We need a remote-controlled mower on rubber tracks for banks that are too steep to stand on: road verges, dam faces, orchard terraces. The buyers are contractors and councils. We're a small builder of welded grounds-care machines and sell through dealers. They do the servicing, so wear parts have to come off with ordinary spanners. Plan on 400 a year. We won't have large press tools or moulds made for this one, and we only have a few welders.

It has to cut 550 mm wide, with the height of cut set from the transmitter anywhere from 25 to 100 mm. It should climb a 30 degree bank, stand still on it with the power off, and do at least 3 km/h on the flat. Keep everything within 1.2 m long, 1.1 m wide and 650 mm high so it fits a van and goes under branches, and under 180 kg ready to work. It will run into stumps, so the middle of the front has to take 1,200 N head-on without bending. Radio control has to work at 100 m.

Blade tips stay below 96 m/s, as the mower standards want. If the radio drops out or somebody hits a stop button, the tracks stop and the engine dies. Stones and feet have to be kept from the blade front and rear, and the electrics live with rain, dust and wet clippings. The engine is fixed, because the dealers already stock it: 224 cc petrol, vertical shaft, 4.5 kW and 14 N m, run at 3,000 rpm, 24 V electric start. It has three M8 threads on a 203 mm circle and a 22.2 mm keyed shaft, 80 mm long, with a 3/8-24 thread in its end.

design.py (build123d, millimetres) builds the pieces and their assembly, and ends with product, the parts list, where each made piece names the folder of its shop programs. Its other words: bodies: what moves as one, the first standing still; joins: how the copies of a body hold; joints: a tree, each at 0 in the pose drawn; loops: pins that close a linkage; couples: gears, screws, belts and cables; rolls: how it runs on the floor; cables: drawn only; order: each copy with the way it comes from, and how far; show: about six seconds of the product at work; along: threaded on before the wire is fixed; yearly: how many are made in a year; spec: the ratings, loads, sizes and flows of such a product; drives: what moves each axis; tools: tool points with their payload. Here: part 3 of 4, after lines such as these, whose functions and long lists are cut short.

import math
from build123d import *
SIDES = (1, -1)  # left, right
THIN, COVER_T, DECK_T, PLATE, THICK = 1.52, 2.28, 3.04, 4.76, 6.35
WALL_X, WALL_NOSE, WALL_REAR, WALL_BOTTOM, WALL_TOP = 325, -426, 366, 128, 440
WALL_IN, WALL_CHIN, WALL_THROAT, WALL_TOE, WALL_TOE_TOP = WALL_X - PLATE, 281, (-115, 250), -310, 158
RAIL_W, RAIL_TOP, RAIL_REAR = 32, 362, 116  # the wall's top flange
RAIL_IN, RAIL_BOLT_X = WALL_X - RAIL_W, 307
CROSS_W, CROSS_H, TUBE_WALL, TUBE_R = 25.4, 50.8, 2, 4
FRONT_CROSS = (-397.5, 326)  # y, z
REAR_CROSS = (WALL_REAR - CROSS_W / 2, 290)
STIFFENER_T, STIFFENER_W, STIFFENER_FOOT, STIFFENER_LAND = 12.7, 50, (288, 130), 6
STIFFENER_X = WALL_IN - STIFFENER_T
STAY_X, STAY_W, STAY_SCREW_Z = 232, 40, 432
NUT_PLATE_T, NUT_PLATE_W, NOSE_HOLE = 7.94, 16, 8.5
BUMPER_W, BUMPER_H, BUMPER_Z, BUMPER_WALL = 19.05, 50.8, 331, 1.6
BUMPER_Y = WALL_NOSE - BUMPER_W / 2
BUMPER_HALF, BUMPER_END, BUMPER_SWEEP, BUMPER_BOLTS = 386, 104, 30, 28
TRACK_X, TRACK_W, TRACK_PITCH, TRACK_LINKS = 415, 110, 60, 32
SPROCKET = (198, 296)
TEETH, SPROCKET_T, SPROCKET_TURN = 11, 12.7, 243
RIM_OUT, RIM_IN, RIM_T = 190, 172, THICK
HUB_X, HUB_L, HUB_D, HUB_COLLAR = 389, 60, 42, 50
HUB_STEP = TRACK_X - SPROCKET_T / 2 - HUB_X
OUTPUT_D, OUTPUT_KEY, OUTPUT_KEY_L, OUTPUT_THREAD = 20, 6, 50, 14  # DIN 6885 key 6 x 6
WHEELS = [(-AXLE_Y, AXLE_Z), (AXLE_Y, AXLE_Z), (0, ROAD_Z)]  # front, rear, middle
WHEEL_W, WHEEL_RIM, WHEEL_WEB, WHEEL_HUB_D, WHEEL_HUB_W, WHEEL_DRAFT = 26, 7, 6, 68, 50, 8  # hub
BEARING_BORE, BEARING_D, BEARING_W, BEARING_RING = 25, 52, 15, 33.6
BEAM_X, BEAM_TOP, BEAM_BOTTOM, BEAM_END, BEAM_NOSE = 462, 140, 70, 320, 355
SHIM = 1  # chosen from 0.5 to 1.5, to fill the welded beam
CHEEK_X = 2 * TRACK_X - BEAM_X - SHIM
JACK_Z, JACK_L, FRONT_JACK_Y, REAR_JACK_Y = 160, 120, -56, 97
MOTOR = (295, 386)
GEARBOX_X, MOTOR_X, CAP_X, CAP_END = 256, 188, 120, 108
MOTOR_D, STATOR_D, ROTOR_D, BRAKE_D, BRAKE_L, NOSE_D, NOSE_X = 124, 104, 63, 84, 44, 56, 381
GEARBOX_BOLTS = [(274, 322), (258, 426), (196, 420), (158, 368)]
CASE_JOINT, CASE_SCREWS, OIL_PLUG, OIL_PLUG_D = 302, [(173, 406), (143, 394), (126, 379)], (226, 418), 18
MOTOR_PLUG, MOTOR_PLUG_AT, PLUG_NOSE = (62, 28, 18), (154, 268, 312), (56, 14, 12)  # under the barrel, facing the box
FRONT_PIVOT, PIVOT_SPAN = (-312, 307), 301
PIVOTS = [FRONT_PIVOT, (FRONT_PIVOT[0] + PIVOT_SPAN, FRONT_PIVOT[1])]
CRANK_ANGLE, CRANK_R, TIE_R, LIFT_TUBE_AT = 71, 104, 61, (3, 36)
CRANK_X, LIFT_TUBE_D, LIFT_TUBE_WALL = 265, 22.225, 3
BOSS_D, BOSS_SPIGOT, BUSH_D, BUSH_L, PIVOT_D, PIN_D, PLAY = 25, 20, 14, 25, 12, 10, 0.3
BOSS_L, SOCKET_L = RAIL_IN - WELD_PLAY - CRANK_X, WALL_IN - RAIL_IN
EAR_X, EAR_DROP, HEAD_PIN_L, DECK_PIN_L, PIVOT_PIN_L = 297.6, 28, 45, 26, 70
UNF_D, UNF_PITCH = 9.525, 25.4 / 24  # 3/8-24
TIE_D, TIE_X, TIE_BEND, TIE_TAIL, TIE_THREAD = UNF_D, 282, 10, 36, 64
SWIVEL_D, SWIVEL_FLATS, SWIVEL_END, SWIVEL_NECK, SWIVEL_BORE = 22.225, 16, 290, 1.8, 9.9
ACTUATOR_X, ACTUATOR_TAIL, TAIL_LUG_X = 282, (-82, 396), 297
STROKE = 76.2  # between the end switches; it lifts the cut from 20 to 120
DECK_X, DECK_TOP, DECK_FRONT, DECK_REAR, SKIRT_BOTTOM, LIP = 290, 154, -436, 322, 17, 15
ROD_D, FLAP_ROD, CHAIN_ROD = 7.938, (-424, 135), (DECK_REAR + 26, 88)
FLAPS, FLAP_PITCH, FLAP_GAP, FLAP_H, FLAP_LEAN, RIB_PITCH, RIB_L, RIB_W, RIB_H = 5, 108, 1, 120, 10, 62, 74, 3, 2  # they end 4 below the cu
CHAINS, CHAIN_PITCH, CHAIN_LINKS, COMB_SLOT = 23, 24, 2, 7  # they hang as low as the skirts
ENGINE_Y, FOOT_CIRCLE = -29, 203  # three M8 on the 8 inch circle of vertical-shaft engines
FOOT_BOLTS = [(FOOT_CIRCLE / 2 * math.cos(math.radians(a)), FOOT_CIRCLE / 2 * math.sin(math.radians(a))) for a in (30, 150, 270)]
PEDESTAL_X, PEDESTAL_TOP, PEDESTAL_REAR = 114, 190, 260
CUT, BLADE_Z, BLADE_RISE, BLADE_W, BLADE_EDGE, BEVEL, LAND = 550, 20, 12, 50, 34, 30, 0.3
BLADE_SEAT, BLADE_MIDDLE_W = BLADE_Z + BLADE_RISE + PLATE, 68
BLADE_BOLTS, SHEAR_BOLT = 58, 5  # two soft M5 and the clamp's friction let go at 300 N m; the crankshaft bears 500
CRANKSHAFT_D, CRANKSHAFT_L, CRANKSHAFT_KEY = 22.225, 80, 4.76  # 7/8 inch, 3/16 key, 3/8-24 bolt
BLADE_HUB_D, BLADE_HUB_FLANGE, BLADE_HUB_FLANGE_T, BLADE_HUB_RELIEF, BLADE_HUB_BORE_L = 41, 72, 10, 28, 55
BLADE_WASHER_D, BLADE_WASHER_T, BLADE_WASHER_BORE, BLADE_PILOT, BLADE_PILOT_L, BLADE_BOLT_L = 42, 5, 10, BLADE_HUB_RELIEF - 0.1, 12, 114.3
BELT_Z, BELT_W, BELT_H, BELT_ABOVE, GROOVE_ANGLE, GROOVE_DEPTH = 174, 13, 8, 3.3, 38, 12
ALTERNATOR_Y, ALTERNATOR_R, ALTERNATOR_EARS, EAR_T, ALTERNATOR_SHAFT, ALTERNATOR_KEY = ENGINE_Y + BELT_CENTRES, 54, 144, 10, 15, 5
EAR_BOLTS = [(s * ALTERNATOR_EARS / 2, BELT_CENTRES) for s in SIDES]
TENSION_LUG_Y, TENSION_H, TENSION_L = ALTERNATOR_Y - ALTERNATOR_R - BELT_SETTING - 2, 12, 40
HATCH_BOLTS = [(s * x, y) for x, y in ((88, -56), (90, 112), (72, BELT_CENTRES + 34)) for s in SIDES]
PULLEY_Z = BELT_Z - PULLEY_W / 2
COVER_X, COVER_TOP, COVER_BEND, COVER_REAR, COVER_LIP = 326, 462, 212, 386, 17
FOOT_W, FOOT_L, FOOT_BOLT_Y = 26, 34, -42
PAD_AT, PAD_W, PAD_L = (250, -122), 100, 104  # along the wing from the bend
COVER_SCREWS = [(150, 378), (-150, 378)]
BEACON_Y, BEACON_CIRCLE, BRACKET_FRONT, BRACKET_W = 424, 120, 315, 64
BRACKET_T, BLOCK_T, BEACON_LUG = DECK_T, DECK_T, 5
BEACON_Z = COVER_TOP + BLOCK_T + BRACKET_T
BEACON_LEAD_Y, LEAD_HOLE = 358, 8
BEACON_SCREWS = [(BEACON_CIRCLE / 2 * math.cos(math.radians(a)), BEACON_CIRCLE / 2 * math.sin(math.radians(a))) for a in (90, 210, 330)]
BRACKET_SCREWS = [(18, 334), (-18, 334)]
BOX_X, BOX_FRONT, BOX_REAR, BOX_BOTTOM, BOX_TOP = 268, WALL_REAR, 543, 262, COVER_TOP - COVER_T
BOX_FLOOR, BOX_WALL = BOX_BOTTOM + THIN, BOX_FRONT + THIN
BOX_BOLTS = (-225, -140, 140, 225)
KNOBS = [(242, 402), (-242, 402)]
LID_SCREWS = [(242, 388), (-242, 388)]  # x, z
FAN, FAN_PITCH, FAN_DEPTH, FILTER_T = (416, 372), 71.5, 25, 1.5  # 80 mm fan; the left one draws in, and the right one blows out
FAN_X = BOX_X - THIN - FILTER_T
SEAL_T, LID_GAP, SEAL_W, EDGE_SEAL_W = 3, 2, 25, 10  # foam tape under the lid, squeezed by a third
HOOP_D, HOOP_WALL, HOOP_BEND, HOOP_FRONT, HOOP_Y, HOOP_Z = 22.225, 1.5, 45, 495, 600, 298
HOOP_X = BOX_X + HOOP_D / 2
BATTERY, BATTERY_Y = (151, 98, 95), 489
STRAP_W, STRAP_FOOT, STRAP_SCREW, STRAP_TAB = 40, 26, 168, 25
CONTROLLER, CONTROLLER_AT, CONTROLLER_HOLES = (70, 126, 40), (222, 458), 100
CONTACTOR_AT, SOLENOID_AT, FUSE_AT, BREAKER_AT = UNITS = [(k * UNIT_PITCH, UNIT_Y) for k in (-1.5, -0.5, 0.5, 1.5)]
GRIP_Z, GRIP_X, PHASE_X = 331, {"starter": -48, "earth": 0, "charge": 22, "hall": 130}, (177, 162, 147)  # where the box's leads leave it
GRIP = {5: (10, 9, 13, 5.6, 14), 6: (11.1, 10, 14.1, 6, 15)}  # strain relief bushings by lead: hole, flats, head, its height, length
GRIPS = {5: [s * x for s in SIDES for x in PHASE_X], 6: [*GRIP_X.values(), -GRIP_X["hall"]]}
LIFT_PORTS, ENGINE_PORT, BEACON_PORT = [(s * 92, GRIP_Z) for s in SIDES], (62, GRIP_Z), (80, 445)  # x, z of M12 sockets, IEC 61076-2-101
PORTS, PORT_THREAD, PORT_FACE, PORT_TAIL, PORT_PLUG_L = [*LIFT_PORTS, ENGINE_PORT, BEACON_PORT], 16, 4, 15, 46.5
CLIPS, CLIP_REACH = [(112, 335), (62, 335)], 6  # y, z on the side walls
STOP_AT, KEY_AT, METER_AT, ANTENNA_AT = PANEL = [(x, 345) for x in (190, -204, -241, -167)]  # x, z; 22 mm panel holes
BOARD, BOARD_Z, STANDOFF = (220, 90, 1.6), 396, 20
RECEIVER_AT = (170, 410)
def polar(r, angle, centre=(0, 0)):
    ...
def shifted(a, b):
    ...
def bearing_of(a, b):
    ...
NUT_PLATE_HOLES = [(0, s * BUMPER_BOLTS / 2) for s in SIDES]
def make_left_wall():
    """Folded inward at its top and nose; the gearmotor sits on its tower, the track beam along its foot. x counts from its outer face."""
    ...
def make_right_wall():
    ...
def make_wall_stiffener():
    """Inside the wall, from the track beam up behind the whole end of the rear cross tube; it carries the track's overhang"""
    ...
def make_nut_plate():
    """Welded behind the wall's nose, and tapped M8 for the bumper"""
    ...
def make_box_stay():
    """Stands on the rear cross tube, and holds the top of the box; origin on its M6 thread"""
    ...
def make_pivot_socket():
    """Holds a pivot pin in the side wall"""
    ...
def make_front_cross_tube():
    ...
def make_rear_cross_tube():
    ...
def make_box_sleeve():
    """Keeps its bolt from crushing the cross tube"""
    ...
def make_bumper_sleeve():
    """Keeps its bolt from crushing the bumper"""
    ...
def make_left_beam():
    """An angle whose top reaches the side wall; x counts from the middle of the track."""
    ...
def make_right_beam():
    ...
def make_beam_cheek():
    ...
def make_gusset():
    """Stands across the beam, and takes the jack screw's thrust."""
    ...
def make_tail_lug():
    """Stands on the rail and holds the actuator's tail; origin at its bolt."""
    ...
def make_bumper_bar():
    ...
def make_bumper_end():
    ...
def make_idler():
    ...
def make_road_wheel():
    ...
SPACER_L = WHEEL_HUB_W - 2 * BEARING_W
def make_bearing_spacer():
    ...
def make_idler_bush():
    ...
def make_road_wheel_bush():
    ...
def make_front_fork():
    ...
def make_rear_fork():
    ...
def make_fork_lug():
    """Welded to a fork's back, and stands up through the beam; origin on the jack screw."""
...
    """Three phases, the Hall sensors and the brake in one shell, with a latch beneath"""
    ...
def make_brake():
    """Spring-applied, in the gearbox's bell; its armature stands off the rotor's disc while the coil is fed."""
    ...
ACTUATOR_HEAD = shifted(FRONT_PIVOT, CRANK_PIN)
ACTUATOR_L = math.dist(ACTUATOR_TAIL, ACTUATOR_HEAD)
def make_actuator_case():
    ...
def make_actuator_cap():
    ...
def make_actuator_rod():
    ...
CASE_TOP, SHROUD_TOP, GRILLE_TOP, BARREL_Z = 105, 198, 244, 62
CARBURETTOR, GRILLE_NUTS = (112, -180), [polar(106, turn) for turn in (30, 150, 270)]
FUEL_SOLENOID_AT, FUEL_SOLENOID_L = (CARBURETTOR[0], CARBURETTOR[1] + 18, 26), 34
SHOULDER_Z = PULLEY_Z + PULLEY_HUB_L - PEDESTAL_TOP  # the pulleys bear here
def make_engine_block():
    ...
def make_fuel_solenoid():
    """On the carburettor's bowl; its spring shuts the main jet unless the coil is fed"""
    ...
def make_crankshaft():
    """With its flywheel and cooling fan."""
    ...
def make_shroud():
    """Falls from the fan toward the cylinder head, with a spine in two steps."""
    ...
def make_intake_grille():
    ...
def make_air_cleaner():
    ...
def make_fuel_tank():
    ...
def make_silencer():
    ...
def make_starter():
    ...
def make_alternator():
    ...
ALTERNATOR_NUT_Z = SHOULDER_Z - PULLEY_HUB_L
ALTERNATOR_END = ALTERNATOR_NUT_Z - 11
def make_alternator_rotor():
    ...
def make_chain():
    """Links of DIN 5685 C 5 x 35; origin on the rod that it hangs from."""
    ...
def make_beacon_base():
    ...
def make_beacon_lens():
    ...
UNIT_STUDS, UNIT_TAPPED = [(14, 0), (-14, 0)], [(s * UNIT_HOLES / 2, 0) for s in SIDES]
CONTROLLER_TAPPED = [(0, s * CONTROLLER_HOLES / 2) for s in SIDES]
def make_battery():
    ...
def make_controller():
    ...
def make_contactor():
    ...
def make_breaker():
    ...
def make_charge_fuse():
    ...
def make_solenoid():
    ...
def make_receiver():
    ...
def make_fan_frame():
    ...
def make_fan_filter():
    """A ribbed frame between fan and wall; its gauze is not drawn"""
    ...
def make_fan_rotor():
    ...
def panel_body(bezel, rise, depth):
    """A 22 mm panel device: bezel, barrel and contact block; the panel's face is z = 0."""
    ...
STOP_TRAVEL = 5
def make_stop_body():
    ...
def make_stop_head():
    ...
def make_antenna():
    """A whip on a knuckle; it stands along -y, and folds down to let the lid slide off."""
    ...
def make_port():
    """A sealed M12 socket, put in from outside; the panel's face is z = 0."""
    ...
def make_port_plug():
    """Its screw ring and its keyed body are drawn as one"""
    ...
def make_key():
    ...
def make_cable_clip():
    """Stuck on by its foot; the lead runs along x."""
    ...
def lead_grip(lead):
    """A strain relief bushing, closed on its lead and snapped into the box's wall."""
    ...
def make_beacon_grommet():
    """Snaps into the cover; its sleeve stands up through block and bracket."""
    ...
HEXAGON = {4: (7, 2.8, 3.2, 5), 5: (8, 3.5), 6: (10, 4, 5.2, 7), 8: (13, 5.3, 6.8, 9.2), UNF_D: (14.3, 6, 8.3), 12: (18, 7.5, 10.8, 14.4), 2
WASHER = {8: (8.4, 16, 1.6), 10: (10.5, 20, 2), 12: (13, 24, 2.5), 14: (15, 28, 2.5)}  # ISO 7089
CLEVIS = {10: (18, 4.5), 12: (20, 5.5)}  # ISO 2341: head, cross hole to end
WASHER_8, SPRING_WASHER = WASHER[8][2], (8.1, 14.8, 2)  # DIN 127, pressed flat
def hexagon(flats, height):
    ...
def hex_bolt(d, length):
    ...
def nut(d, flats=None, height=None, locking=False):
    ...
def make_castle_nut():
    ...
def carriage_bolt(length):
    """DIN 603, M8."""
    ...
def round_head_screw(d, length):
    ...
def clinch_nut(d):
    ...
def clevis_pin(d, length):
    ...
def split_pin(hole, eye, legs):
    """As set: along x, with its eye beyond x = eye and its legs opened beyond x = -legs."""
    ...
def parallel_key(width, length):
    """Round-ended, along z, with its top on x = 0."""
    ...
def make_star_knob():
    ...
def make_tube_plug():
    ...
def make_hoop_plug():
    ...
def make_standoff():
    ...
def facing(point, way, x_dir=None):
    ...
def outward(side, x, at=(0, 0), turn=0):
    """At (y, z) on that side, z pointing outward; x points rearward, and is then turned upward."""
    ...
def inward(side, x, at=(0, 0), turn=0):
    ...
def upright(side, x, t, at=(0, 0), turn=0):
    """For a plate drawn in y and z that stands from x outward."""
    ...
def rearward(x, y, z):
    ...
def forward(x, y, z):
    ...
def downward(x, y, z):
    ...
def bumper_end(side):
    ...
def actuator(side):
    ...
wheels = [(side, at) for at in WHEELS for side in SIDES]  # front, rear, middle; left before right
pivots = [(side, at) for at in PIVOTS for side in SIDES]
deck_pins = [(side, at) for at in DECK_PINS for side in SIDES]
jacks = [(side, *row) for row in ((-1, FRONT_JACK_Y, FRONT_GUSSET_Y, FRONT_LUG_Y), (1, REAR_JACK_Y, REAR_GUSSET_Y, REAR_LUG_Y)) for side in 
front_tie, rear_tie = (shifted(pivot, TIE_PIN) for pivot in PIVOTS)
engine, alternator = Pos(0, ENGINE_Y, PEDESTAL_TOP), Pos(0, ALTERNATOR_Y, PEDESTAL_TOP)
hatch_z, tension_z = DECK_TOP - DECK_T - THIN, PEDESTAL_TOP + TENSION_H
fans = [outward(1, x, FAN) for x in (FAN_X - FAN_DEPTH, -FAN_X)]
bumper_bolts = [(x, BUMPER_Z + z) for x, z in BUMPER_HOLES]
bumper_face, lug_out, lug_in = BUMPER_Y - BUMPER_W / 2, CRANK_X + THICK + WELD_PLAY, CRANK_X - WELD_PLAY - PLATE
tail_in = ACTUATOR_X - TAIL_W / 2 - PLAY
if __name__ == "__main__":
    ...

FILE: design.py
    batteries = [Pos(side * BATTERY[0] / 2, BATTERY_Y, BOX_FLOOR) for side in SIDES]
    controllers = [Pos(side * CONTROLLER_AT[0], CONTROLLER_AT[1], BOX_FLOOR) for side in SIDES]
    board = facing((0, BOX_WALL + STANDOFF, BOARD_Z), (0, 1, 0), (-1, 0, 0))

    washers = {d: ring(*sizes) for d, sizes in WASHER.items()}
    pivot_socket, cheek, gusset, clip = make_pivot_socket(), make_beam_cheek(), make_gusset(), make_cable_clip()
    tail_lug, bumper_tip, plug, bumper_sleeve, box_sleeve = make_tail_lug(), make_bumper_end(), make_tube_plug(), make_bumper_sleeve(), make_box_sleeve()
    idler, road_wheel, spacer, idler_bush, road_bush = make_idler(), make_road_wheel(), make_bearing_spacer(), make_idler_bush(), make_road_wheel_bush()
    outer_ring, inner_ring = ring(BEARING_RING + 0.1, BEARING_D, BEARING_W), ring(BEARING_BORE, BEARING_RING, BEARING_W)
    front_fork, rear_fork, axle_bolt, axle_nut = make_front_fork(), make_rear_fork(), hex_bolt(20, 130), nut(20, locking=True)
    fork_lug, jack_screw, jack_nut, jack_lock_nut, shim, track = make_fork_lug(), hex_bolt(12, JACK_L), nut(12), nut(12, locking=True), ring(21, 37, SHIM), make_track()
    sprocket, rim, hub, hub_key, castle_nut = make_sprocket(), make_sprocket_rim(), make_sprocket_hub(), parallel_key(OUTPUT_KEY, OUTPUT_KEY_L), make_castle_nut()
    first_gears, second_gears, output_shaft, output_bearing, output_seal = gear_cluster(0), gear_cluster(1), make_output_shaft(), ring(25.06, 47, 12), make_output_seal()
    housing, stator, rotor, motor_cap, brake = make_motor_housing(), ring(ROTOR_D + 1, STATOR_D, MOTOR_X - CAP_X - 12), make_motor_rotor(), make_motor_cap(), make_brake()
    front_crank, rear_crank, boss, bush, ear = make_front_crank(), make_rear_crank(), make_pivot_boss(), ring(PIVOT_D + 0.08, BUSH_D + 0.04, BUSH_L), make_crank_ear()
    tie_rod, swivel, tail_sleeve, deck_lug = make_tie_rod(), make_swivel(), make_tail_sleeve(), make_deck_lug()
    actuator_case, actuator_cap, actuator_rod = make_actuator_case(), make_actuator_cap(), make_actuator_rod()
    pivot_pin, head_pin, deck_pin = clevis_pin(PIVOT_D, PIVOT_PIN_L), clevis_pin(PIN_D, HEAD_PIN_L), clevis_pin(PIN_D, DECK_PIN_L)
    split_14, split_12, split_10, split_8 = split_pin(3.2, OUTPUT_THREAD / 2, 12), split_pin(3.2, PIVOT_D / 2, PIVOT_D / 2), split_pin(3.2, PIN_D / 2, PIN_D / 2), split_pin(2, ROD_D / 2, ROD_D / 2)
    bolt_20, bolt_25, bolt_35, bolt_40, bolt_45, bolt_6 = *(hex_bolt(8, length) for length in (20, 25, 35, 40, 45)), hex_bolt(6, 12)
    shear_bolt, ear_bolt, spring_washer, split_tie = hex_bolt(SHEAR_BOLT, 16), carriage_bolt(30), ring(*SPRING_WASHER), split_pin(2, TIE_D / 2, TIE_D / 2)
    tie_nut, lock_nut_8, lock_nut_4, case_screw, grille_nut = nut(UNF_D), nut(8, locking=True), nut(4, locking=True), hexagon(10, 5), hexagon(8, 6)
    motor_socket, motor_plug, oil_plug, port, port_plug, port_nut = make_motor_socket(), make_motor_plug(), make_oil_plug(), make_port(), make_port_plug(), nut(PORT_THREAD, 19, 3)
    fan_filter, edge_seal, hoop_plug = make_fan_filter(), make_edge_seal(), make_hoop_plug()
    screw_3, screw_4_8, screw_4, screw_5, screw_5_12, screw_6_8, screw_6 = (round_head_screw(*size) for size in ((3, 6), (4, 8), (4, 35), (5, 8), (5, 12), (6, 8), (6, 10)))
    guard_rod, flap, flap_spacer, chain, pad, box_side = make_guard_rod(), make_flap(), make_flap_spacer(), make_chain(), make_wing_pad(), make_box_side()
    clinch_5, clinch_6, knob, standoff = clinch_nut(5), clinch_nut(6), make_star_knob(), make_standoff()
    stiffener, nut_plate, stay, grips = make_wall_stiffener(), make_nut_plate(), make_box_stay(), {lead: lead_grip(lead) for lead in GRIP}
    battery, controller, fan_frame, fan_rotor, panel_nut = make_battery(), make_controller(), make_fan_frame(), make_fan_rotor(), ring(22, 29, 6)

    assembly = Compound(children=[
        Pos(WALL_X, 0, 0) * make_left_wall(),  # Left wall-1
        Pos(-WALL_X, 0, 0) * make_right_wall(),  # Right wall-1
        *[inward(s, WALL_X, at) * pivot_socket for s, at in pivots],  # Pivot socket
        Pos(0, *FRONT_CROSS) * make_front_cross_tube(),  # Front cross tube-1
        Pos(0, *REAR_CROSS) * make_rear_cross_tube(),  # Rear cross tube-1
        *[upright(s, STIFFENER_X, STIFFENER_T) * stiffener for s in SIDES],  # Wall stiffener
        *[rearward(s * RAIL_BOLT_X, WALL_NOSE + PLATE, BUMPER_Z) * nut_plate for s in SIDES],  # Nut plate
        *[forward(s * STAY_X, BOX_FRONT, STAY_SCREW_Z) * stay for s in SIDES],  # Box stay
        *[downward(s * RAIL_BOLT_X, FOOT_BOLT_Y, RAIL_TOP - PLATE) * clinch_6 for s in SIDES],  # Foot nut
        Pos(TRACK_X, 0, 0) * make_left_beam(),  # Left beam-1
        Pos(-TRACK_X, 0, 0) * make_right_beam(),  # Right beam-1
        *[upright(s, CHEEK_X, PLATE) * cheek for s in SIDES],  # Beam cheek
        *[facing((0, y + (s - way) * PLATE / 2, 0), (0, -s, 0), (s, 0, 0)) * gusset for s, way, head, y, lug in jacks],  # Gusset
        *[upright(s, TAIL_LUG_X, THICK, ACTUATOR_TAIL) * tail_lug for s in SIDES],  # Tail lug
        Pos(0, BUMPER_Y, BUMPER_Z) * make_bumper_bar(),  # Bumper bar-1
        *[bumper_end(s) * bumper_tip for s in SIDES],  # Bumper end
        *[bumper_end(s) * facing((BUMPER_END, 0, 0), (1, 0, 0), (0, 1, 0)) * plug for s in SIDES],  # Bumper plug
        *[forward(x, WALL_NOSE, z) * bumper_sleeve for x, z in bumper_bolts],  # Bumper sleeve
        *[forward(x, bumper_face, z) * washers[8] for x, z in bumper_bolts],  # Bumper washer
        *[forward(x, bumper_face - WASHER_8, z) * spring_washer for x, z in bumper_bolts],  # Bumper spring washer
        *[forward(x, bumper_face - WASHER_8 - SPRING_WASHER[2], z) * bolt_35 for x, z in bumper_bolts],  # Bumper bolt

        *[outward(s, TRACK_X, at) * idler for s, at in wheels[:4]],  # Idler
        *[outward(s, TRACK_X, at) * road_wheel for s, at in wheels[4:]],  # Road wheel
        *[outward(s, TRACK_X + x, at) * outer_ring for s, at in wheels for x in (SPACER_L / 2, -WHEEL_HUB_W / 2)],  # Bearing outer ring
        *[outward(s, TRACK_X + x, at) * inner_ring for s, at in wheels for x in (SPACER_L / 2, -WHEEL_HUB_W / 2)],  # Bearing inner ring
        *[outward(s, TRACK_X - SPACER_L / 2, at) * spacer for s, at in wheels],  # Bearing spacer
        *[place(s, TRACK_X + k * WHEEL_HUB_W / 2, at) * idler_bush for s, at in wheels[:4] for place, k in ((outward, 1), (inward, -1))],  # Idler bush
        *[place(s, TRACK_X + k * WHEEL_HUB_W / 2, at) * road_bush for s, at in wheels[4:] for place, k in ((outward, 1), (inward, -1))],  # Road wheel bush
        *[Pos(s * TRACK_X, *WHEELS[0]) * front_fork for s in SIDES],  # Front fork
        *[Location((s * TRACK_X, *WHEELS[1]), (0, 0, 180)) * rear_fork for s in SIDES],  # Rear fork
        *[facing((s * TRACK_X, lug, JACK_Z), (0, -way, 0), (way, 0, 0)) * fork_lug for s, way, head, y, lug in jacks],  # Fork lug
        *[outward(s, CHEEK_X + PLATE, at) * shim for s, at in wheels],  # Axle shim
        *[outward(s, BEAM_X, at, 90) * axle_bolt for s, at in wheels],  # Axle bolt
        *[inward(s, CHEEK_X, at) * axle_nut for s, at in wheels],  # Axle nut
        *[facing((s * TRACK_X, head, JACK_Z), (0, -way, 0)) * jack_screw for s, way, head, y, lug in jacks],  # Jack screw
        *[facing((s * TRACK_X, y, JACK_Z), (0, way, 0)) * jack_lock_nut for s, way, head, y, lug in jacks],  # Jack lock nut
        *[facing((s * TRACK_X, face, JACK_Z), (0, k * way, 0)) * jack_nut for s, way, head, y, lug in jacks for face, k in ((lug - way * THICK, -1), (lug, 1))],  # Jack nut

        outward(1, 0) * make_left_gearbox(),  # Left gearbox-1
        outward(1, 0) * make_right_gearbox(),  # Right gearbox-1
        *[outward(s, 0, MOTOR) * housing for s in SIDES],  # Motor housing
        *[outward(s, CAP_X + 9, MOTOR) * stator for s in SIDES],  # Motor stator
        *[outward(s, 0, MOTOR) * rotor for s in SIDES],  # Motor rotor
        *[outward(s, MOTOR_X, MOTOR) * brake for s in SIDES],  # Motor brake
        *[outward(s, 0, MOTOR) * motor_cap for s in SIDES],  # Motor cap
        *[Pos(s * MOTOR_PLUG_AT[0], *MOTOR_PLUG_AT[1:]) * motor_socket for s in SIDES],  # Motor socket
        *[Pos(s * MOTOR_PLUG_AT[0], *MOTOR_PLUG_AT[1:]) * motor_plug for s in SIDES],  # Motor plug
        *[outward(s, CASE_JOINT, at) * case_screw for s in SIDES for at in CASE_SCREWS],  # Case screw
        *[outward(s, WALL_IN, OIL_PLUG) * oil_plug for s in SIDES],  # Oil plug
        *[outward(s, 0, FIRST_SHAFT) * first_gears for s in SIDES],  # First countershaft
        *[outward(s, 0, SECOND_SHAFT) * second_gears for s in SIDES],  # Second countershaft
        *[outward(s, 0, SPROCKET, SPROCKET_TURN) * output_shaft for s in SIDES],  # Output shaft
        *[outward(s, x, SPROCKET) * output_bearing for s in SIDES for x in OUTPUT_BEARINGS],  # Output bearing
        *[outward(s, NOSE_X - 7, SPROCKET) * output_seal for s in SIDES],  # Output seal
        *[outward(s, WALL_X, at) * washers[8] for s in SIDES for at in GEARBOX_BOLTS],  # Gearbox washer
        *[outward(s, WALL_X + WASHER_8, at) * bolt_20 for s in SIDES for at in GEARBOX_BOLTS],  # Gearbox bolt
        *[outward(s, HUB_X + HUB_L / 2, polar(key_top(OUTPUT_D, OUTPUT_KEY), SPROCKET_TURN, SPROCKET), SPROCKET_TURN) * hub_key for s in SIDES],  # Sprocket key
        *[outward(s, HUB_X, SPROCKET, SPROCKET_TURN) * hub for s in SIDES],  # Sprocket hub
        *[outward(s, HUB_X + HUB_STEP, SPROCKET, SPROCKET_TURN) * sprocket for s in SIDES],  # Sprocket
        *[outward(s, TRACK_X + x, SPROCKET) * rim for s in SIDES for x in (SPROCKET_T / 2, -SPROCKET_T / 2 - RIM_T)],  # Sprocket rim
        *[outward(s, HUB_X + HUB_L, SPROCKET) * washers[14] for s in SIDES],  # Sprocket washer
        *[outward(s, CASTLE_X, SPROCKET, SPROCKET_TURN) * castle_nut for s in SIDES],  # Castle nut
        *[outward(s, CASTLE_PIN_X, SPROCKET, SPROCKET_TURN) * Rot(90, 0, 0) * split_14 for s in SIDES],  # Castle split pin
        *[upright(s, TRACK_X, 0) * track for s in SIDES],  # Track

        *[upright(s, CRANK_X, THICK, at) * front_crank for s, at in pivots[:2]],  # Front crank
        *[upright(s, CRANK_X, THICK, at) * rear_crank for s, at in pivots[2:]],  # Rear crank
        Pos(0, *shifted(FRONT_PIVOT, LIFT_TUBE_AT)) * make_lift_tube(),  # Lift tube-1
        *[outward(s, EAR_X, ACTUATOR_HEAD, CRANK_ANGLE + 180) * ear for s in SIDES],  # Crank ear
        *[outward(s, CRANK_X, at) * boss for s, at in pivots],  # Pivot boss
        *[outward(s, CRANK_X + (BOSS_L - BUSH_L) / 2, at) * bush for s, at in pivots],  # Pivot bush
        *[outward(s, WALL_X, at, 60) * pivot_pin for s, at in pivots],  # Pivot pin
        *[inward(s, CRANK_X - 0.2, at) * washers[12] for s, at in pivots],  # Pivot washer
        *[outward(s, WALL_X - PIVOT_PIN_L + CLEVIS[PIVOT_D][1], at, 60) * split_12 for s, at in pivots],  # Pivot split pin
        *[outward(s, TIE_X, front_tie) * tie_rod for s in SIDES],  # Tie rod
        *[inward(s, CRANK_X - 0.2, front_tie) * washers[10] for s in SIDES],  # Tie washer
        *[outward(s, TIE_X - TIE_HOLE, front_tie, 90) * split_tie for s in SIDES],  # Tie split pin
        *[outward(s, CRANK_X + THICK + PLAY, rear_tie) * swivel for s in SIDES],  # Swivel
        *[facing((s * TIE_X, rear_tie[0] + k * SWIVEL_FLATS / 2, rear_tie[1]), (0, k, 0), (0, 0, 1)) * tie_nut for s in SIDES for k in (-1, 1)],  # Tie nut
        *[inward(s, CRANK_X - 0.2, rear_tie) * washers[10] for s in SIDES],  # Swivel washer
        *[outward(s, CRANK_X + THICK + PLAY - SWIVEL_HOLE, rear_tie) * split_10 for s in SIDES],  # Swivel split pin
        *[actuator(s) * actuator_case for s in SIDES],  # Actuator case
        *[actuator(s) * actuator_cap for s in SIDES],  # Actuator cap
        *[actuator(s) * actuator_rod for s in SIDES],  # Actuator rod
        *[outward(s, EAR_X, ACTUATOR_HEAD, 60) * head_pin for s in SIDES],  # Actuator pin
        *[inward(s, CRANK_X - 0.2, ACTUATOR_HEAD) * washers[10] for s in SIDES],  # Actuator washer
        *[outward(s, EAR_X - HEAD_PIN_L + CLEVIS[PIN_D][1], ACTUATOR_HEAD, 60) * split_10 for s in SIDES],  # Actuator split pin
        *[outward(s, TAIL_LUG_X - TAIL_COLLAR_L, ACTUATOR_TAIL) * tail_sleeve for s in SIDES],  # Tail sleeve
        *[outward(s, TAIL_LUG_X + THICK, ACTUATOR_TAIL) * bolt_45 for s in SIDES],  # Tail bolt
        *[inward(s, tail_in, ACTUATOR_TAIL) * washers[8] for s in SIDES],  # Tail washer
        *[inward(s, tail_in - WASHER_8, ACTUATOR_TAIL) * lock_nut_8 for s in SIDES],  # Tail nut

        make_deck(),  # Deck-1
        *[upright(s, x, PLATE, at) * deck_lug for s, at in deck_pins for x in (lug_out, lug_in)],  # Deck lug
        engine * make_pedestal(),  # Pedestal-1
        forward(0, TENSION_LUG_Y, tension_z) * make_tension_lug(),  # Tension lug-1

        Location((0, DECK_FRONT - LIP, DECK_TOP - LIP), (45, 0, 0)) * make_deck_bar(),  # Deck bar-1
        make_rear_baffle(),  # Rear baffle-1
        Pos(0, *CHAIN_ROD) * make_chain_comb(),  # Chain comb-1
        *[Pos(x, ENGINE_Y + y, DECK_TOP) * clinch_6 for x, y in HATCH_BOLTS],  # Hatch nut
        Pos(0, ENGINE_Y, hatch_z) * make_hatch(),  # Hatch-1
        *[downward(x, ENGINE_Y + y, hatch_z) * bolt_6 for x, y in HATCH_BOLTS],  # Hatch bolt
        *[outward(s, lug_out + PLATE, at, 20) * deck_pin for s, at in deck_pins],  # Deck pin
        *[inward(s, lug_in - 0.1, at) * washers[10] for s, at in deck_pins],  # Deck washer
        *[outward(s, lug_out + PLATE - DECK_PIN_L + CLEVIS[PIN_D][1], at, 20) * split_10 for s, at in deck_pins],  # Deck split pin
        *[outward(1, 0, at) * guard_rod for at in (FLAP_ROD, CHAIN_ROD)],  # Guard rod
        *[outward(s, DECK_X + 0.2, at) * washers[8] for at in (FLAP_ROD, CHAIN_ROD) for s in SIDES],  # Guard washer
        *[outward(s, GUARD_ROD_HOLE, at) * split_8 for at in (FLAP_ROD, CHAIN_ROD) for s in SIDES],  # Guard split pin
        *[Location(((k - FLAPS // 2) * FLAP_PITCH, *FLAP_ROD), (90 + FLAP_LEAN, 0, 0)) * flap for k in range(FLAPS)],  # Flap
        *[outward(s, FLAPS * FLAP_PITCH / 2, FLAP_ROD) * flap_spacer for s in SIDES],  # Flap spacer
        *[Pos(x, *CHAIN_ROD) * chain for x in CHAIN_PLACES],  # Chain
        engine * make_engine_block(),  # Engine block-1
        engine * make_crankshaft(),  # Crankshaft-1
        engine * make_shroud(),  # Engine shroud-1
        engine * Pos(0, 0, SHROUD_TOP) * make_intake_grille(),  # Intake grille-1
        *[engine * Pos(x, y, SHROUD_TOP + 3) * grille_nut for x, y in GRILLE_NUTS],  # Grille nut
        engine * make_air_cleaner(),  # Air cleaner-1
        engine * make_fuel_tank(),  # Fuel tank-1
        engine * make_silencer(),  # Silencer-1
        engine * make_starter(),  # Starter-1
        engine * rearward(*FUEL_SOLENOID_AT) * make_fuel_solenoid(),  # Fuel solenoid-1
        *[engine * downward(x, y, -PLATE) * washers[8] for x, y in FOOT_BOLTS],  # Engine washer
        *[engine * downward(x, y, -PLATE - WASHER_8) * bolt_25 for x, y in FOOT_BOLTS],  # Engine bolt
        engine * Pos(key_top(CRANKSHAFT_D, CRANKSHAFT_KEY), 0, SHOULDER_Z - 36) * parallel_key(CRANKSHAFT_KEY, 63.5),  # Crankshaft key-1
        Pos(0, ENGINE_Y, PULLEY_Z) * make_engine_pulley(),  # Engine pulley-1
        Pos(0, ENGINE_Y, BLADE_SEAT) * make_blade_hub(),  # Blade hub-1
        Location((0, ENGINE_Y, BLADE_Z), (0, 0, 90)) * make_blade(),  # Blade-1
        Pos(0, ENGINE_Y, BLADE_SEAT - PLATE) * make_blade_washer(),  # Blade washer-1
        downward(0, ENGINE_Y, BLADE_SEAT - PLATE - BLADE_WASHER_T) * hex_bolt(UNF_D, BLADE_BOLT_L),  # Blade bolt-1
        *[downward(0, ENGINE_Y + s * BLADE_BOLTS / 2, BLADE_SEAT - PLATE) * shear_bolt for s in SIDES],  # Drive bolt
        alternator * make_alternator(),  # Alternator-1
        alternator * make_alternator_rotor(),  # Alternator rotor-1
        alternator * Pos(key_top(ALTERNATOR_SHAFT, ALTERNATOR_KEY), 0, SHOULDER_Z - 11) * parallel_key(ALTERNATOR_KEY, 16),  # Alternator key-1
        Pos(0, ALTERNATOR_Y, PULLEY_Z) * make_alternator_pulley(),  # Alternator pulley-1
        downward(0, ALTERNATOR_Y, PULLEY_Z) * washers[12],  # Pulley washer-1
        downward(0, ALTERNATOR_Y, PULLEY_Z - WASHER[12][2]) * nut(12, 18, 6),  # Pulley nut-1
        *[engine * downward(x, y, -PLATE) * ear_bolt for x, y in EAR_BOLTS],  # Alternator bolt
        *[engine * Pos(x, y, EAR_T) * washers[8] for x, y in EAR_BOLTS],  # Alternator washer
        *[engine * Pos(x, y, EAR_T + WASHER_8) * lock_nut_8 for x, y in EAR_BOLTS],  # Alternator nut
        forward(0, ALTERNATOR_Y - ALTERNATOR_R - TENSION_L, tension_z) * bolt_40,  # Tension screw-1
        forward(0, TENSION_LUG_Y - THICK, tension_z) * nut(8),  # Tension nut-1
        Pos(0, ENGINE_Y, BELT_Z) * make_belt(),  # Belt-1

        make_box_front(),  # Box front-1
        make_box_tray(),  # Box tray-1
        *[upright(s, BOX_X - THIN, THIN) * box_side for s in SIDES],  # Box side
        make_vent_hood(),  # Vent hood-1
        Pos(0, 0, HOOP_Z) * make_rear_hoop(),  # Rear hoop-1
        *[forward(s * HOOP_X, HOOP_FRONT, HOOP_Z) * hoop_plug for s in SIDES],  # Hoop plug
        *[downward(x, y, BOX_TOP - THIN) * clinch_6 for x, y in KNOBS],  # Knob nut
        *[downward(s * STRAP_SCREW, BATTERY_Y, BOX_BOTTOM) * clinch_6 for s in SIDES],  # Strap nut
        *[downward(x, y, BOX_TOP - THIN) * clinch_5 for x, y in COVER_SCREWS],  # Cover nut
        *[forward(x, BOX_REAR - THIN, z) * clinch_5 for x, z in LID_SCREWS],  # Lid nut
        *[forward(x, BOX_FRONT, REAR_CROSS[1]) * box_sleeve for x in BOX_BOLTS],  # Box sleeve
        *[rearward(x, BOX_WALL, REAR_CROSS[1]) * washers[8] for x in BOX_BOLTS],  # Box washer
        *[rearward(x, BOX_WALL + WASHER_8, REAR_CROSS[1]) * lock_nut_8 for x in BOX_BOLTS],  # Box nut
        *[forward(x, BOX_FRONT - CROSS_W, REAR_CROSS[1]) * bolt_40 for x in BOX_BOLTS],  # Box bolt
        *[rearward(s * STAY_X, BOX_WALL, STAY_SCREW_Z) * screw_6_8 for s in SIDES],  # Stay screw
        *[forward(x, BOX_FRONT, GRIP_Z) * grips[5] for x in GRIPS[5]],  # Small lead grip
        *[forward(x, BOX_FRONT, GRIP_Z) * grips[6] for x in GRIPS[6]],  # Medium lead grip
        *[forward(x, BOX_FRONT, z) * port for x, z in LIFT_PORTS],  # Lift socket
        forward(ENGINE_PORT[0], BOX_FRONT, ENGINE_PORT[1]) * port,  # Engine socket-1
        forward(BEACON_PORT[0], BOX_FRONT, BEACON_PORT[1]) * port,  # Beacon socket-1
        *[rearward(x, BOX_WALL, z) * port_nut for x, z in PORTS],  # Socket nut
        *[forward(x, BOX_FRONT - PORT_FACE, z) * port_plug for x, z in LIFT_PORTS],  # Lift plug
        forward(ENGINE_PORT[0], BOX_FRONT - PORT_FACE, ENGINE_PORT[1]) * port_plug,  # Engine plug-1
        forward(BEACON_PORT[0], BOX_FRONT - PORT_FACE, BEACON_PORT[1]) * port_plug,  # Beacon plug-1
        *[inward(s, WALL_IN, at) * clip for s in SIDES for at in CLIPS],  # Cable clip
        *[inward(s, BOX_X - THIN, FAN) * fan_filter for s in SIDES],  # Fan filter
        *[place * fan_frame for place in fans],  # Fan frame
        *[place * fan_rotor for place in fans],  # Fan rotor
        *[outward(s, BOX_X, at) * screw_4 for s in SIDES for at in FAN_SCREWS],  # Fan screw
        *[inward(s, FAN_X - FAN_DEPTH, at) * lock_nut_4 for s in SIDES for at in FAN_SCREWS],  # Fan nut
        *[place * controller for place in controllers],  # Motor controller
        Pos(*CONTACTOR_AT, BOX_FLOOR) * make_contactor(),  # Contactor-1
        Pos(*SOLENOID_AT, BOX_FLOOR) * make_solenoid(),  # Starter solenoid-1
        Pos(*FUSE_AT, BOX_FLOOR) * make_charge_fuse(),  # Charge fuse-1
        Pos(*BREAKER_AT, BOX_FLOOR) * make_breaker(),  # Breaker-1
        *[downward(x, y, BOX_BOTTOM) * screw_5 for x, y in CONTROLLER_SCREWS + UNIT_SCREWS],  # Floor screw
        *[rearward(x, BOX_WALL, z) * standoff for x, z in BOARD_SCREWS],  # Standoff
        board * make_control_board(),  # Control board-1
        *[place(x, y, z) * screw_3 for place, y in ((forward, BOX_FRONT), (rearward, BOX_WALL + STANDOFF + BOARD[2])) for x, z in BOARD_SCREWS],  # Board screw
        rearward(RECEIVER_AT[0], BOX_WALL, RECEIVER_AT[1]) * make_receiver(),  # Receiver-1
        rearward(STOP_AT[0], BOX_REAR, STOP_AT[1]) * make_stop_body(),  # Stop button body-1
        rearward(STOP_AT[0], BOX_REAR, STOP_AT[1]) * make_stop_head(),  # Stop button head-1
        rearward(KEY_AT[0], BOX_REAR, KEY_AT[1]) * panel_body(30, 9, 45),  # Key switch-1
        rearward(KEY_AT[0], BOX_REAR, KEY_AT[1]) * make_key(),  # Key-1
        rearward(METER_AT[0], BOX_REAR, METER_AT[1]) * panel_body(29, 9, 42),  # Voltmeter-1
        rearward(ANTENNA_AT[0], BOX_REAR, ANTENNA_AT[1]) * make_antenna(),  # Antenna-1
        *[forward(x, BOX_REAR - THIN, z) * panel_nut for x, z in PANEL],  # Panel nut
        *[place * battery for place in batteries],  # Battery
        Pos(0, BATTERY_Y, BOX_FLOOR) * make_battery_strap(),  # Battery strap-1
        *[Pos(s * STRAP_SCREW, BATTERY_Y, BOX_FLOOR + THIN) * screw_6 for s in SIDES],  # Strap screw
        make_lid(),  # Lid-1
        make_front_seal(),  # Front seal-1
        *[Pos(s * (BOX_X - EDGE_SEAL_W / 2), 0, 0) * edge_seal for s in SIDES],  # Edge seal
        *[Pos(x, y, BOX_TOP + LID_GAP + THIN) * knob for x, y in KNOBS],  # Star knob
        *[rearward(x, BOX_REAR + THIN, z) * screw_5 for x, z in LID_SCREWS],  # Lid screw

        make_cover(),  # Cover-1
        *[WING * Pos(s * PAD_AT[0], PAD_AT[1], 0) * pad for s in SIDES],  # Wing pad
        *[Pos(x, y, COVER_TOP) * screw_5 for x, y in COVER_SCREWS],  # Cover screw
        *[Pos(s * RAIL_BOLT_X, FOOT_BOLT_Y, RAIL_TOP + COVER_T) * bolt_6 for s in SIDES],  # Foot bolt
        *[downward(x, y, BOX_TOP) * clinch_5 for x, y in BRACKET_SCREWS],  # Bracket nut
        Pos(0, BEACON_LEAD_Y, COVER_TOP) * make_beacon_grommet(),  # Beacon grommet-1
        Pos(0, 0, COVER_TOP) * make_bracket_block(),  # Bracket block-1
        Pos(0, BEACON_Y, COVER_TOP + BLOCK_T) * make_beacon_bracket(),  # Beacon bracket-1
        *[Pos(x, y, BEACON_Z) * screw_5_12 for x, y in BRACKET_SCREWS],  # Bracket screw
        Pos(0, BEACON_Y, BEACON_Z) * make_beacon_base(),  # Beacon base-1
        Pos(0, BEACON_Y, BEACON_Z) * make_beacon_lens(),  # Beacon lens-1
        *[Pos(x, BEACON_Y + y, BEACON_Z + BEACON_LUG) * screw_4_8 for x, y in BEACON_SCREWS],  # Beacon screw
    ])


# ---------------------------------------------------------------- product

GREY, BLUE, GOLD, ZINC = "#7f8594 paint", "#0a74d0 paint", "#c9a43c yellow zinc", "zinc steel"
STEEL, SHEET, TURNING = "mild steel S235", "steel DC01", "free-cutting steel 11SMnPb30"
PITCH = {3: 0.5, 4: 0.7, 5: 0.8, 6: 1, 8: 1.25}
GEARMOTOR = "brushless motor 24 V 600 W 3000 rpm with spur gearbox 35.3:1, Hall sensors and spring brake 2 N m"
ENGINE = "Loncin petrol engine, single-cylinder four-stroke motor 224 cc, vertical shaft, 4.5 kW, 14 N m, electric start and fuel cut-off 24 V"
ALTERNATOR = "alternator 28 V 1500 W with regulator and avalanche diodes"
ACTUATOR = "electric linear actuator 24 V, 1500 N, 6 mm/s, stroke 76.2, self-locking, with end switches"
BEARING = "deep-groove ball bearing 6205-2RS, 25 x 52 x 15"
BEACON, FAN_UNIT = "amber LED beacon 24 V 3 W", "axial fan 80 x 80 x 25 with brushless motor, 24 V 2.4 W"
STOP, KEY_SWITCH = "latching emergency stop switch, 22 mm hole, 40 mm mushroom, 2 NC", "panel key switch 22 mm, 2 positions, 10 A"


def thread(d, start, end, male=False, pitch=None):
    return {"male": male, "d": d, "pitch": pitch or PITCH[d], "from": list(start), "to": list(end)}


def tapped(d, places, z0, z1):
    return [thread(d, (x, y, z0), (x, y, z1)) for x, y in places]


def made(names, material, finish, **more):
    return {name: {"folder": name.lower().replace(" ", "_"), "material": material, "finish": finish, **more} for name in names}


def standard(names, size, finish=GOLD):
    return {name: {"bought": size, "finish": finish} for name in names}


def unit(names, sold_as, material, finish, grams, **more):
    return {name: {"bought": sold_as, "material": material, "finish": finish, "grams": grams, **more} for name in names}


# Bolts and screws that have no lock nut or jam nut are set with thread locker; live studs wear rubber boots
pieces = {
    **made(["Left wall", "Right wall", "Wall stiffener", "Front cross tube", "Rear cross tube", "Pivot socket", "Left beam", "Right beam", "Beam cheek", "Gusset", "Tail lug", "Bumper bar", "Bumper end",
            "Front fork", "Rear fork", "Fork lug", "Deck", "Deck bar", "Deck lug", "Pedestal", "Rear baffle", "Chain comb", "Rear hoop", "Bracket block"], STEEL, GREY),
    **made(["Tension lug"], STEEL, GREY, threads=tapped(8, [(0, 0)], 0, THICK)),
    **made(["Nut plate"], STEEL, GREY, threads=tapped(8, NUT_PLATE_HOLES, 0, NUT_PLATE_T)),
    **made(["Box stay"], STEEL, GREY, threads=tapped(6, [(0, 0)], 0, THICK)),
    **made(["Beacon bracket"], STEEL, GREY, threads=tapped(4, BEACON_SCREWS, BRACKET_T, 0)),
    **made(["Box front", "Box tray", "Box side", "Vent hood", "Lid", "Battery strap", "Hatch"], SHEET, GREY),
    **made(["Cover", "Wing pad"], SHEET, BLUE),
    **made(["Front crank", "Rear crank", "Lift tube", "Crank ear", "Pivot boss"], STEEL, BLUE),
    **made(["Sprocket", "Sprocket rim", "Sprocket hub"], STEEL, "#5c5860 paint"),
    **made(["Idler", "Road wheel"], "cast iron", "#4a4f58 paint"),
    **made(["Bearing spacer", "Idler bush", "Road wheel bush", "Tail sleeve", "Flap spacer", "Box sleeve", "Bumper sleeve"], TURNING, ZINC),
    **made(["Swivel"], TURNING, GOLD),
    **made(["Tie rod"], STEEL, GOLD, threads=[thread(TIE_D, (PIVOT_SPAN + TIE_TAIL, 0, 0), (PIVOT_SPAN + TIE_TAIL - TIE_THREAD, 0, 0), True, UNF_PITCH)]),
    **made(["Guard rod"], "steel C45", GOLD),
    **made(["Flap"], SHEET, "#8fb0bb blue zinc"),
    **made(["Engine pulley", "Alternator pulley", "Blade washer"], "steel C45", ZINC),
    **made(["Blade hub"], "steel C45", ZINC, threads=tapped(SHEAR_BOLT, [(0, s * BLADE_BOLTS / 2) for s in SIDES], 0, BLADE_HUB_FLANGE_T)),
    **made(["Blade"], "alloy steel 42CrMo4", "black paint"),
    **made(["Control board"], "FR4", "green"),

    **unit(["Track"], "endless rubber track 110 x 60 x 32", "rubber", "#33373d rubber", 7500, flexible=True),
    **unit(["Belt"], "cogged raw-edge V-belt AX29, 13 x 8, inside length 737", "rubber", "black rubber", 81, flexible=True),
    **unit(["Left gearbox"], GEARMOTOR, "aluminium", "black paint", 1500, threads=tapped(8, GEARBOX_BOLTS, WALL_IN, WALL_IN - 18)),
    **unit(["Right gearbox"], GEARMOTOR, "aluminium", "black paint", 1500, threads=tapped(8, GEARBOX_BOLTS, -WALL_IN, 18 - WALL_IN)),
    **unit(["Motor housing"], GEARMOTOR, "aluminium", "aluminium", 420),
    **unit(["Motor stator"], GEARMOTOR, "steel and copper", "copper", 1400),
    **unit(["Motor rotor"], GEARMOTOR, "steel", "steel", 900),
    **unit(["Motor brake"], GEARMOTOR, "steel", ZINC, 650),
    **unit(["Motor cap"], GEARMOTOR, "pa6", "black plastic", 140),
    **unit(["Motor socket"], GEARMOTOR, "pa6", "black plastic", 70),
    **unit(["Case screw"], GEARMOTOR, "steel", GOLD, 3.3),
    **unit(["Oil plug"], GEARMOTOR, "steel", GOLD, 20),
    **unit(["First countershaft", "Second countershaft"], GEARMOTOR, "steel", "steel", 500),
    **unit(["Output shaft"], GEARMOTOR, "steel", "steel", 950, threads=[thread(OUTPUT_THREAD, (0, 0, CASTLE_X + 20), (0, 0, CASTLE_X - 3), True, 1.5)]),
    **unit(["Output bearing"], GEARMOTOR, "steel", "chrome", 78),
    **unit(["Output seal"], GEARMOTOR, "rubber NBR", "black rubber", 14),
    **unit(["Actuator case"], ACTUATOR, "aluminium", "#d5d8de paint", 680),
    **unit(["Actuator cap"], ACTUATOR, "pa6", "black plastic", 12),
    **unit(["Actuator rod"], ACTUATOR, "stainless steel", "aluminium", 240),
    **unit(["Engine block"], ENGINE, "aluminium", "aluminium", 7400, threads=tapped(8, FOOT_BOLTS, 0, 22)),
    **unit(["Crankshaft"], ENGINE, "steel", "blackened steel", 4300, threads=[thread(UNF_D, (0, 0, -CRANKSHAFT_L), (0, 0, 36 - CRANKSHAFT_L), pitch=UNF_PITCH)]),
    **unit(["Engine shroud"], ENGINE, "pp", "#34373d plastic", 600),
    **unit(["Intake grille"], ENGINE, "pp", "#26292e plastic", 200),
    **unit(["Grille nut"], ENGINE, "steel", ZINC, 2),
    **unit(["Fuel solenoid"], ENGINE, "steel", ZINC, 50),
    **unit(["Air cleaner"], ENGINE, "pp", "#34373d plastic", 350),
    **unit(["Fuel tank"], ENGINE, "hdpe", "#26292e plastic", 1150),
    **unit(["Silencer"], ENGINE, "steel", "black paint", 900),
    **unit(["Starter"], ENGINE, "steel", "black paint", 1100),
    **unit(["Alternator"], ALTERNATOR, "aluminium", "aluminium", 2100),
    **unit(["Alternator rotor"], ALTERNATOR, "steel", "steel", 1500, threads=[thread(12, (0, 0, ALTERNATOR_END), (0, 0, ALTERNATOR_NUT_Z + 1), True, 1.25)]),
    **unit(["Chain"], "link chain DIN5685-C 5 x 35, 2 links, zinc-plated", "mild steel", ZINC, 29),
    **unit(["Battery"], "sealed lead-acid battery 12 V 12 Ah, with screw terminals", "abs and lead", "black plastic", 3700),
    **unit(["Motor controller"], "brushless motor controller 24 V, 30 A, 70 A peak, with brake output and set ramps", "aluminium", "aluminium", 450, threads=tapped(5, CONTROLLER_TAPPED, 0, 10)),
    **unit(["Contactor"], "dc contactor 150 A, coil 24 V", "pbt", "black plastic", 280, threads=tapped(5, UNIT_TAPPED, 0, 10)),
    **unit(["Starter solenoid"], "starter solenoid 100 A, coil 24 V", "steel", GOLD, 230, threads=tapped(5, UNIT_TAPPED, 0, 10)),
    **unit(["Breaker"], "thermal circuit breaker 80 A, 48 V, with a 15 A fused tap", "pbt", "black plastic", 120, threads=tapped(5, UNIT_TAPPED, 0, 10)),
    **unit(["Charge fuse"], "MIDI fuse 70 A, 58 V, in its holder", "pbt", "black plastic", 60, threads=tapped(5, UNIT_TAPPED, 0, 10)),
    **unit(["Motor plug"], "sealed hybrid plug, 3 x 75 A and 8 x 2 A, keyed, with latch", "pa6", "black plastic", 60),
    **{f"{name} {kind}": entry for name, coding in (("Lift", "A, 3"), ("Engine", "D, 4"), ("Beacon", "B, 5")) for kind, entry in (
        *unit(["socket"], f"circular connector M12 {coding} pins, panel, front mount, 4 A", "brass", "chrome", 16,
              threads=[thread(PORT_THREAD, (0, 0, -PORT_TAIL), (0, 0, -0.5), True, 1.5), thread(12, (0, 0, PORT_FACE), (0, 0, -5), pitch=1)]).items(),
        *unit(["plug"], f"circular cable plug M12 {coding} pins, straight, 4 A", "pa6", "black plastic", 22, threads=[thread(12, (0, 0, -8.5), (0, 0, 0), True, 1)]).items())},
    **unit(["Socket nut"], "panel nut M16 x 1.5", "brass", "chrome", 3, threads=[thread(PORT_THREAD, (0, 0, 0), (0, 0, 3), pitch=1.5)]),
    **unit(["Receiver"], "radio receiver 2.4 GHz, 7 channels, 5 V, with fail-safe", "abs", "black plastic", 15),
    **unit(["Antenna"], "hinged whip antenna 2.4 GHz, 175 long, M22 stud", "abs", "black plastic", 40, threads=[thread(22, (0, 0, -13), (0, 0, -0.5), True, 1.5)]),
    **unit(["Fan frame"], FAN_UNIT, "pbt", "black plastic", 44),
    **unit(["Fan rotor"], FAN_UNIT, "pbt", "dark grey plastic", 30),
    **unit(["Fan filter"], "gauze fan filter 80 x 80", "pa6", "black plastic", 6),
    **unit(["Front seal"], "self-adhesive EPDM foam tape 25 x 3", "foam", "black rubber", 6),
    **unit(["Edge seal"], "self-adhesive EPDM foam tape 10 x 3", "foam", "black rubber", 1),
    **unit(["Stop button body"], STOP, "pa6", "yellow plastic", 42, threads=[thread(22, (0, 0, -13), (0, 0, -0.5), True, 1.5)]),
    **unit(["Stop button head"], STOP, "pa6", "red plastic", 14),
    **unit(["Key"], KEY_SWITCH, "brass", "chrome", 8),
    **unit(["Key switch"], KEY_SWITCH, "pa6", "chrome", 48, threads=[thread(22, (0, 0, -13), (0, 0, -0.5), True, 1.5)]),
    **unit(["Voltmeter"], "panel voltmeter 22 mm, 6 to 60 V", "pa6", "black plastic", 18, threads=[thread(22, (0, 0, -13), (0, 0, -0.5), True, 1.5)]),
    **unit(["Panel nut"], "ring nut M22 x 1.5", "pa6", "grey plastic", 4, threads=[thread(22, (0, 0, 0), (0, 0, 6), pitch=1.5)]),
    **unit(["Beacon base"], BEACON, "abs", "#2c2c34 plastic", 130),
    **unit(["Beacon lens"], BEACON, "pc", "#ffa800 plastic", 70),
    **unit(["Small lead grip"], "strain relief bushing, hole 10 x 9, round cord 5", "pa6", "black plastic", 1),
    **unit(["Medium lead grip"], "strain relief bushing, hole 11.1 x 10, round cord 6", "pa6", "black plastic", 1.2),
    **unit(["Beacon grommet"], "sleeved rubber grommet for an 8 mm hole, 8 x 4, 2.3 mm panel", "rubber", "black rubber", 1.1, flexible=True),
    **unit(["Cable clip"], "self-adhesive cable clip for 5 mm", "pa6", "black plastic", 1.5),
    **unit(["Bumper plug"], "tube plug 2 x 3/4 inch", "ldpe", "#55575e plastic", 6),
    **unit(["Hoop plug"], "tube plug, round 7/8 inch", "ldpe", "#55575e plastic", 3),
    **unit(["Star knob"], "star knob 32, M6x12 stud, DIN 6336", "pa6", "black plastic", 15, threads=[thread(6, (0, 0, 0), (0, 0, -12), True)]),
    **unit(["Standoff"], "hexagon standoff M3 x 20, female-female, brass", "brass", "brass", 3.6, threads=tapped(3, [(0, 0)], 0, STANDOFF)),
    **unit(["Pivot bush"], "wrapped bush 12 x 14 x 25, PTFE-lined", "bronze", "bronze", 8),
    **unit(["Pivot pin"], "clevis pin ISO2341 B 12 x 70, zinc-plated", "free-cutting steel", GOLD, 71),
    **unit(["Actuator pin"], "clevis pin ISO2341 B 10 x 45, zinc-plated", "free-cutting steel", GOLD, 35),
    **unit(["Deck pin"], "clevis pin ISO2341 B 10 x 26, zinc-plated", "free-cutting steel", GOLD, 24),
    **unit(["Castle split pin"], "split pin ISO1234 3.2 x 32, yellow zinc", "mild steel", GOLD, 2, set=True),
    **unit(["Pivot split pin", "Swivel split pin", "Actuator split pin", "Deck split pin"], "split pin ISO1234 3.2 x 20, yellow zinc", "mild steel", GOLD, 1.4, set=True),
    **unit(["Tie split pin", "Guard split pin"], "split pin ISO1234 2 x 16, yellow zinc", "mild steel", GOLD, 0.4, set=True),
    **unit(["Sprocket key"], "parallel key DIN6885 A 6 x 6 x 50", "steel", "steel", 14),
    **unit(["Crankshaft key"], "square key 3/16 x 2 1/2 inch", "steel", "steel", 11),
    **unit(["Alternator key"], "parallel key DIN6885 A 5 x 5 x 16", "steel", "steel", 3),
    **unit(["Castle nut"], "castle nut DIN935 M14 x 1.5", "steel", GOLD, 26, threads=[thread(OUTPUT_THREAD, (0, 0, 0), (0, 0, 11), pitch=1.5)]),
    **unit(["Sprocket washer"], "plain washer 15 x 28 x 2.5", "steel", GOLD, 9),
    **unit(["Axle shim"], "shim washer 21 x 37 x 1", "steel", ZINC, 6),
    **unit(["Bumper spring washer"], "spring washer DIN127 B8", "steel", GOLD, 1.6),
    **unit(["Tie nut"], "hexagon nut 3/8-24 UNF", "steel", GOLD, 7, threads=[thread(UNF_D, (0, 0, 0), (0, 0, HEXAGON[UNF_D][2]), pitch=UNF_PITCH)]),
    **unit(["Blade bolt"], "hexagon tap bolt 3/8-24 UNF x 4 1/2 inch, grade 8", "steel", GOLD, 71, threads=[thread(UNF_D, (0, 0, 0), (0, 0, -BLADE_BOLT_L), True, UNF_PITCH)]),
    **unit(["Drive bolt"], "hexagon shear bolt M5 x 16, class 4.6", "steel", GOLD, 4, threads=[thread(SHEAR_BOLT, (0, 0, 0), (0, 0, -16), True)]),
    **unit(["Alternator bolt"], "carriage bolt M8 x 30, DIN 603, class 8.8, zinc plated", "steel", GOLD, 17, threads=[thread(8, (0, 0, -8), (0, 0, -30), True)]),
    **unit(["Bearing outer ring"], BEARING, "steel", "chrome", 88),
    **unit(["Bearing inner ring"], BEARING, "steel", "chrome", 42),
    **standard(["Axle bolt"], "ISO4017 M20x130"),
    **standard(["Axle nut"], "ISO7040 M20"),
    **standard(["Jack screw"], "ISO4017 M12x120"),
    **standard(["Jack nut"], "ISO4032 M12"),
    **standard(["Jack lock nut"], "ISO7040 M12"),
    **standard(["Gearbox bolt"], "ISO4017 M8x20"),
    **standard(["Engine bolt"], "ISO4017 M8x25"),
    **standard(["Bumper bolt"], "ISO4017 M8x35"),
    **standard(["Box bolt", "Tension screw"], "ISO4017 M8x40"),
    **standard(["Tail bolt"], "ISO4017 M8x45"),
    **standard(["Foot bolt", "Hatch bolt"], "ISO4017 M6x12"),
    **standard(["Tension nut"], "ISO4032 M8"),
    **standard(["Tail nut", "Alternator nut", "Box nut"], "ISO7040 M8"),
    **standard(["Fan nut"], "ISO10511 M4", ZINC),
    **standard(["Pulley nut"], "ISO4035 M12x1.25"),
    **standard(["Bumper washer", "Gearbox washer", "Tail washer", "Guard washer", "Box washer", "Engine washer", "Alternator washer"], "ISO7089 M8"),
    **standard(["Tie washer", "Swivel washer", "Actuator washer", "Deck washer"], "ISO7089 M10"),
    **standard(["Pivot washer", "Pulley washer"], "ISO7089 M12"),
    **standard(["Knob nut", "Strap nut", "Foot nut", "Hatch nut"], "CLINCH M6", ZINC),
    **standard(["Cover nut", "Lid nut", "Bracket nut"], "CLINCH M5", ZINC),
    **standard(["Board screw"], "ISO7380 M3x6", ZINC),
    **standard(["Fan screw"], "ISO7380 M4x35", ZINC),
    **standard(["Floor screw", "Lid screw", "Cover screw"], "ISO7380 M5x8", ZINC),
    **standard(["Beacon screw"], "ISO7380 M4x8", ZINC),
    **standard(["Stay screw"], "ISO7380 M6x8", ZINC),
    **standard(["Bracket screw"], "ISO7380 M5x12", ZINC),
    **standard(["Strap screw"], "ISO7380 M6x10", ZINC),
}

LEFT_RIGHT = (("left", 1, 1), ("right", 2, -1))  # name, number of its copies, side
WHEEL_NAMES = [f"{side} {wheel}" for wheel in ("front idler", "rear idler", "road wheel") for side in ("left", "right")]
WHEEL_COPIES = ["Idler-1", "Idler-2", "Idler-3", "Idler-4", "Road wheel-1", "Road wheel-2"]
FORKS = ["Front fork-1", "Front fork-2", "Rear fork-1", "Rear fork-2"]
ALONG_X, ALONG_Y, UP, DOWN, FRONT = [1, 0, 0], [0, 1, 0], [0, 0, 1], [0, 0, -1], [0, -1, 0]
TAIL_R = math.dist(FRONT_PIVOT, ACTUATOR_TAIL)
CRANK_OPEN = math.degrees(math.acos((CRANK_R**2 + TAIL_R**2 - (ACTUATOR_L + STROKE) ** 2) / (2 * CRANK_R * TAIL_R)))
LIFT_ANGLE = round(bearing_of(FRONT_PIVOT, ACTUATOR_TAIL) + CRANK_OPEN - CRANK_ANGLE, 1)
FRONT_TIE, REAR_TIE = (shifted(pivot, TIE_PIN) for pivot in PIVOTS)


def each(number, *names):
    """That copy of each piece."""
    return [f"{name}-{number}" for name in names]


def first(count, *names):
    return [f"{name}-{k + 1}" for name in names for k in range(count)]


def batch(number, count, *names):
    """Where copies come in batches of count (a side's, a wheel's), those of one batch."""
    return [f"{name}-{(number - 1) * count + k + 1}" for name in names for k in range(count)]


ENGINE_PARTS = [*first(1, "Engine block", "Engine shroud", "Intake grille", "Air cleaner", "Fuel tank", "Silencer", "Starter", "Fuel solenoid"), *first(3, "Grille nut")]
LEAD_GRIPS = [*first(len(GRIPS[5]), "Small lead grip"), *first(len(GRIPS[6]), "Medium lead grip")]
HATCH_NUTS, LID_SEALS = first(len(HATCH_BOLTS), "Hatch nut"), ["Front seal-1", *first(2, "Edge seal")]

bodies = {
    "chassis": ["Left wall-1"],
    "lift shaft": ["Lift tube-1", *first(2, "Front crank", "Crank ear", "Pivot boss", "Pivot bush", "Actuator pin", "Actuator washer", "Actuator split pin")],
    "deck": [*first(1, "Deck", "Deck bar", "Pedestal", "Hatch", "Rear baffle", "Chain comb", "Alternator", "Belt", "Tension lug", "Tension screw", "Tension nut"), *ENGINE_PARTS, *first(8, "Deck lug"),
             *first(3, "Engine bolt", "Engine washer"), *HATCH_NUTS, *first(len(HATCH_BOLTS), "Hatch bolt"), *first(CHAINS, "Chain"),
             *first(4, "Deck pin", "Deck washer", "Deck split pin", "Guard washer", "Guard split pin"), *first(2, "Guard rod", "Flap spacer", "Alternator bolt", "Alternator washer", "Alternator nut")],
    "blade": [*first(1, "Blade", "Blade hub", "Blade washer", "Blade bolt", "Crankshaft", "Crankshaft key", "Engine pulley"), *first(2, "Drive bolt")],
    "alternator rotor": first(1, "Alternator rotor", "Alternator key", "Alternator pulley", "Pulley washer", "Pulley nut"),
    "stop button": ["Stop button head-1"],
    "key": ["Key-1"],
    **{name: [WHEEL_COPIES[k], *batch(k + 1, 2, "Bearing outer ring")] for k, name in enumerate(WHEEL_NAMES)},
    **{f"flap {k}": each(k, "Flap") for k in range(1, FLAPS + 1)},
}


def hinge(name, on, at, axis=ALONG_X, moves=None, **more):
    return {"name": name, "type": "hinge", "on": on, "moves": moves or name, "at": list(at), "axis": axis, **more}


def pinned(a, b, at):
    return {"between": [a, b], "at": list(at), "axis": ALONG_X}


# Three settings are made with spanners and then bolted fast, and are no joints here: each end wheel (35 in and 38 out, by the nuts on its jack screw),
# the alternator (10 each way) and the tie rods' length
joints = [
    hinge("lift", "chassis", (0, *FRONT_PIVOT), moves="lift shaft", range=[0, LIFT_ANGLE]),
    hinge("deck", "lift shaft", (0, *DECK_PINS[0])),
    hinge("blade", "deck", (0, ENGINE_Y, PEDESTAL_TOP), DOWN),
    hinge("alternator rotor", "deck", (0, ALTERNATOR_Y, PEDESTAL_TOP), DOWN),
    hinge("key", "chassis", (KEY_AT[0], BOX_REAR, KEY_AT[1]), ALONG_Y, range=[-90, 0], holds_by=["Key-1", "Key switch-1"]),
    {"name": "stop button", "type": "slide", "on": "chassis", "moves": "stop button", "at": [STOP_AT[0], BOX_REAR, STOP_AT[1]], "axis": FRONT, "range": [0, STOP_TRAVEL],
     "holds_by": ["Stop button head-1", "Stop button body-1"]},
    *[hinge(name, "chassis", (SIDES[k % 2] * TRACK_X, *WHEELS[k // 2])) for k, name in enumerate(WHEEL_NAMES)],
    *[hinge(f"flap {k + 1}", "deck", ((k - FLAPS // 2) * FLAP_PITCH, *FLAP_ROD), slack=True) for k in range(FLAPS)],
]
couples = [{"follows": "alternator rotor", "drive": "blade", "between": ["Alternator pulley-1", "Engine pulley-1"], "belt": "Belt-1"}]
loops = []
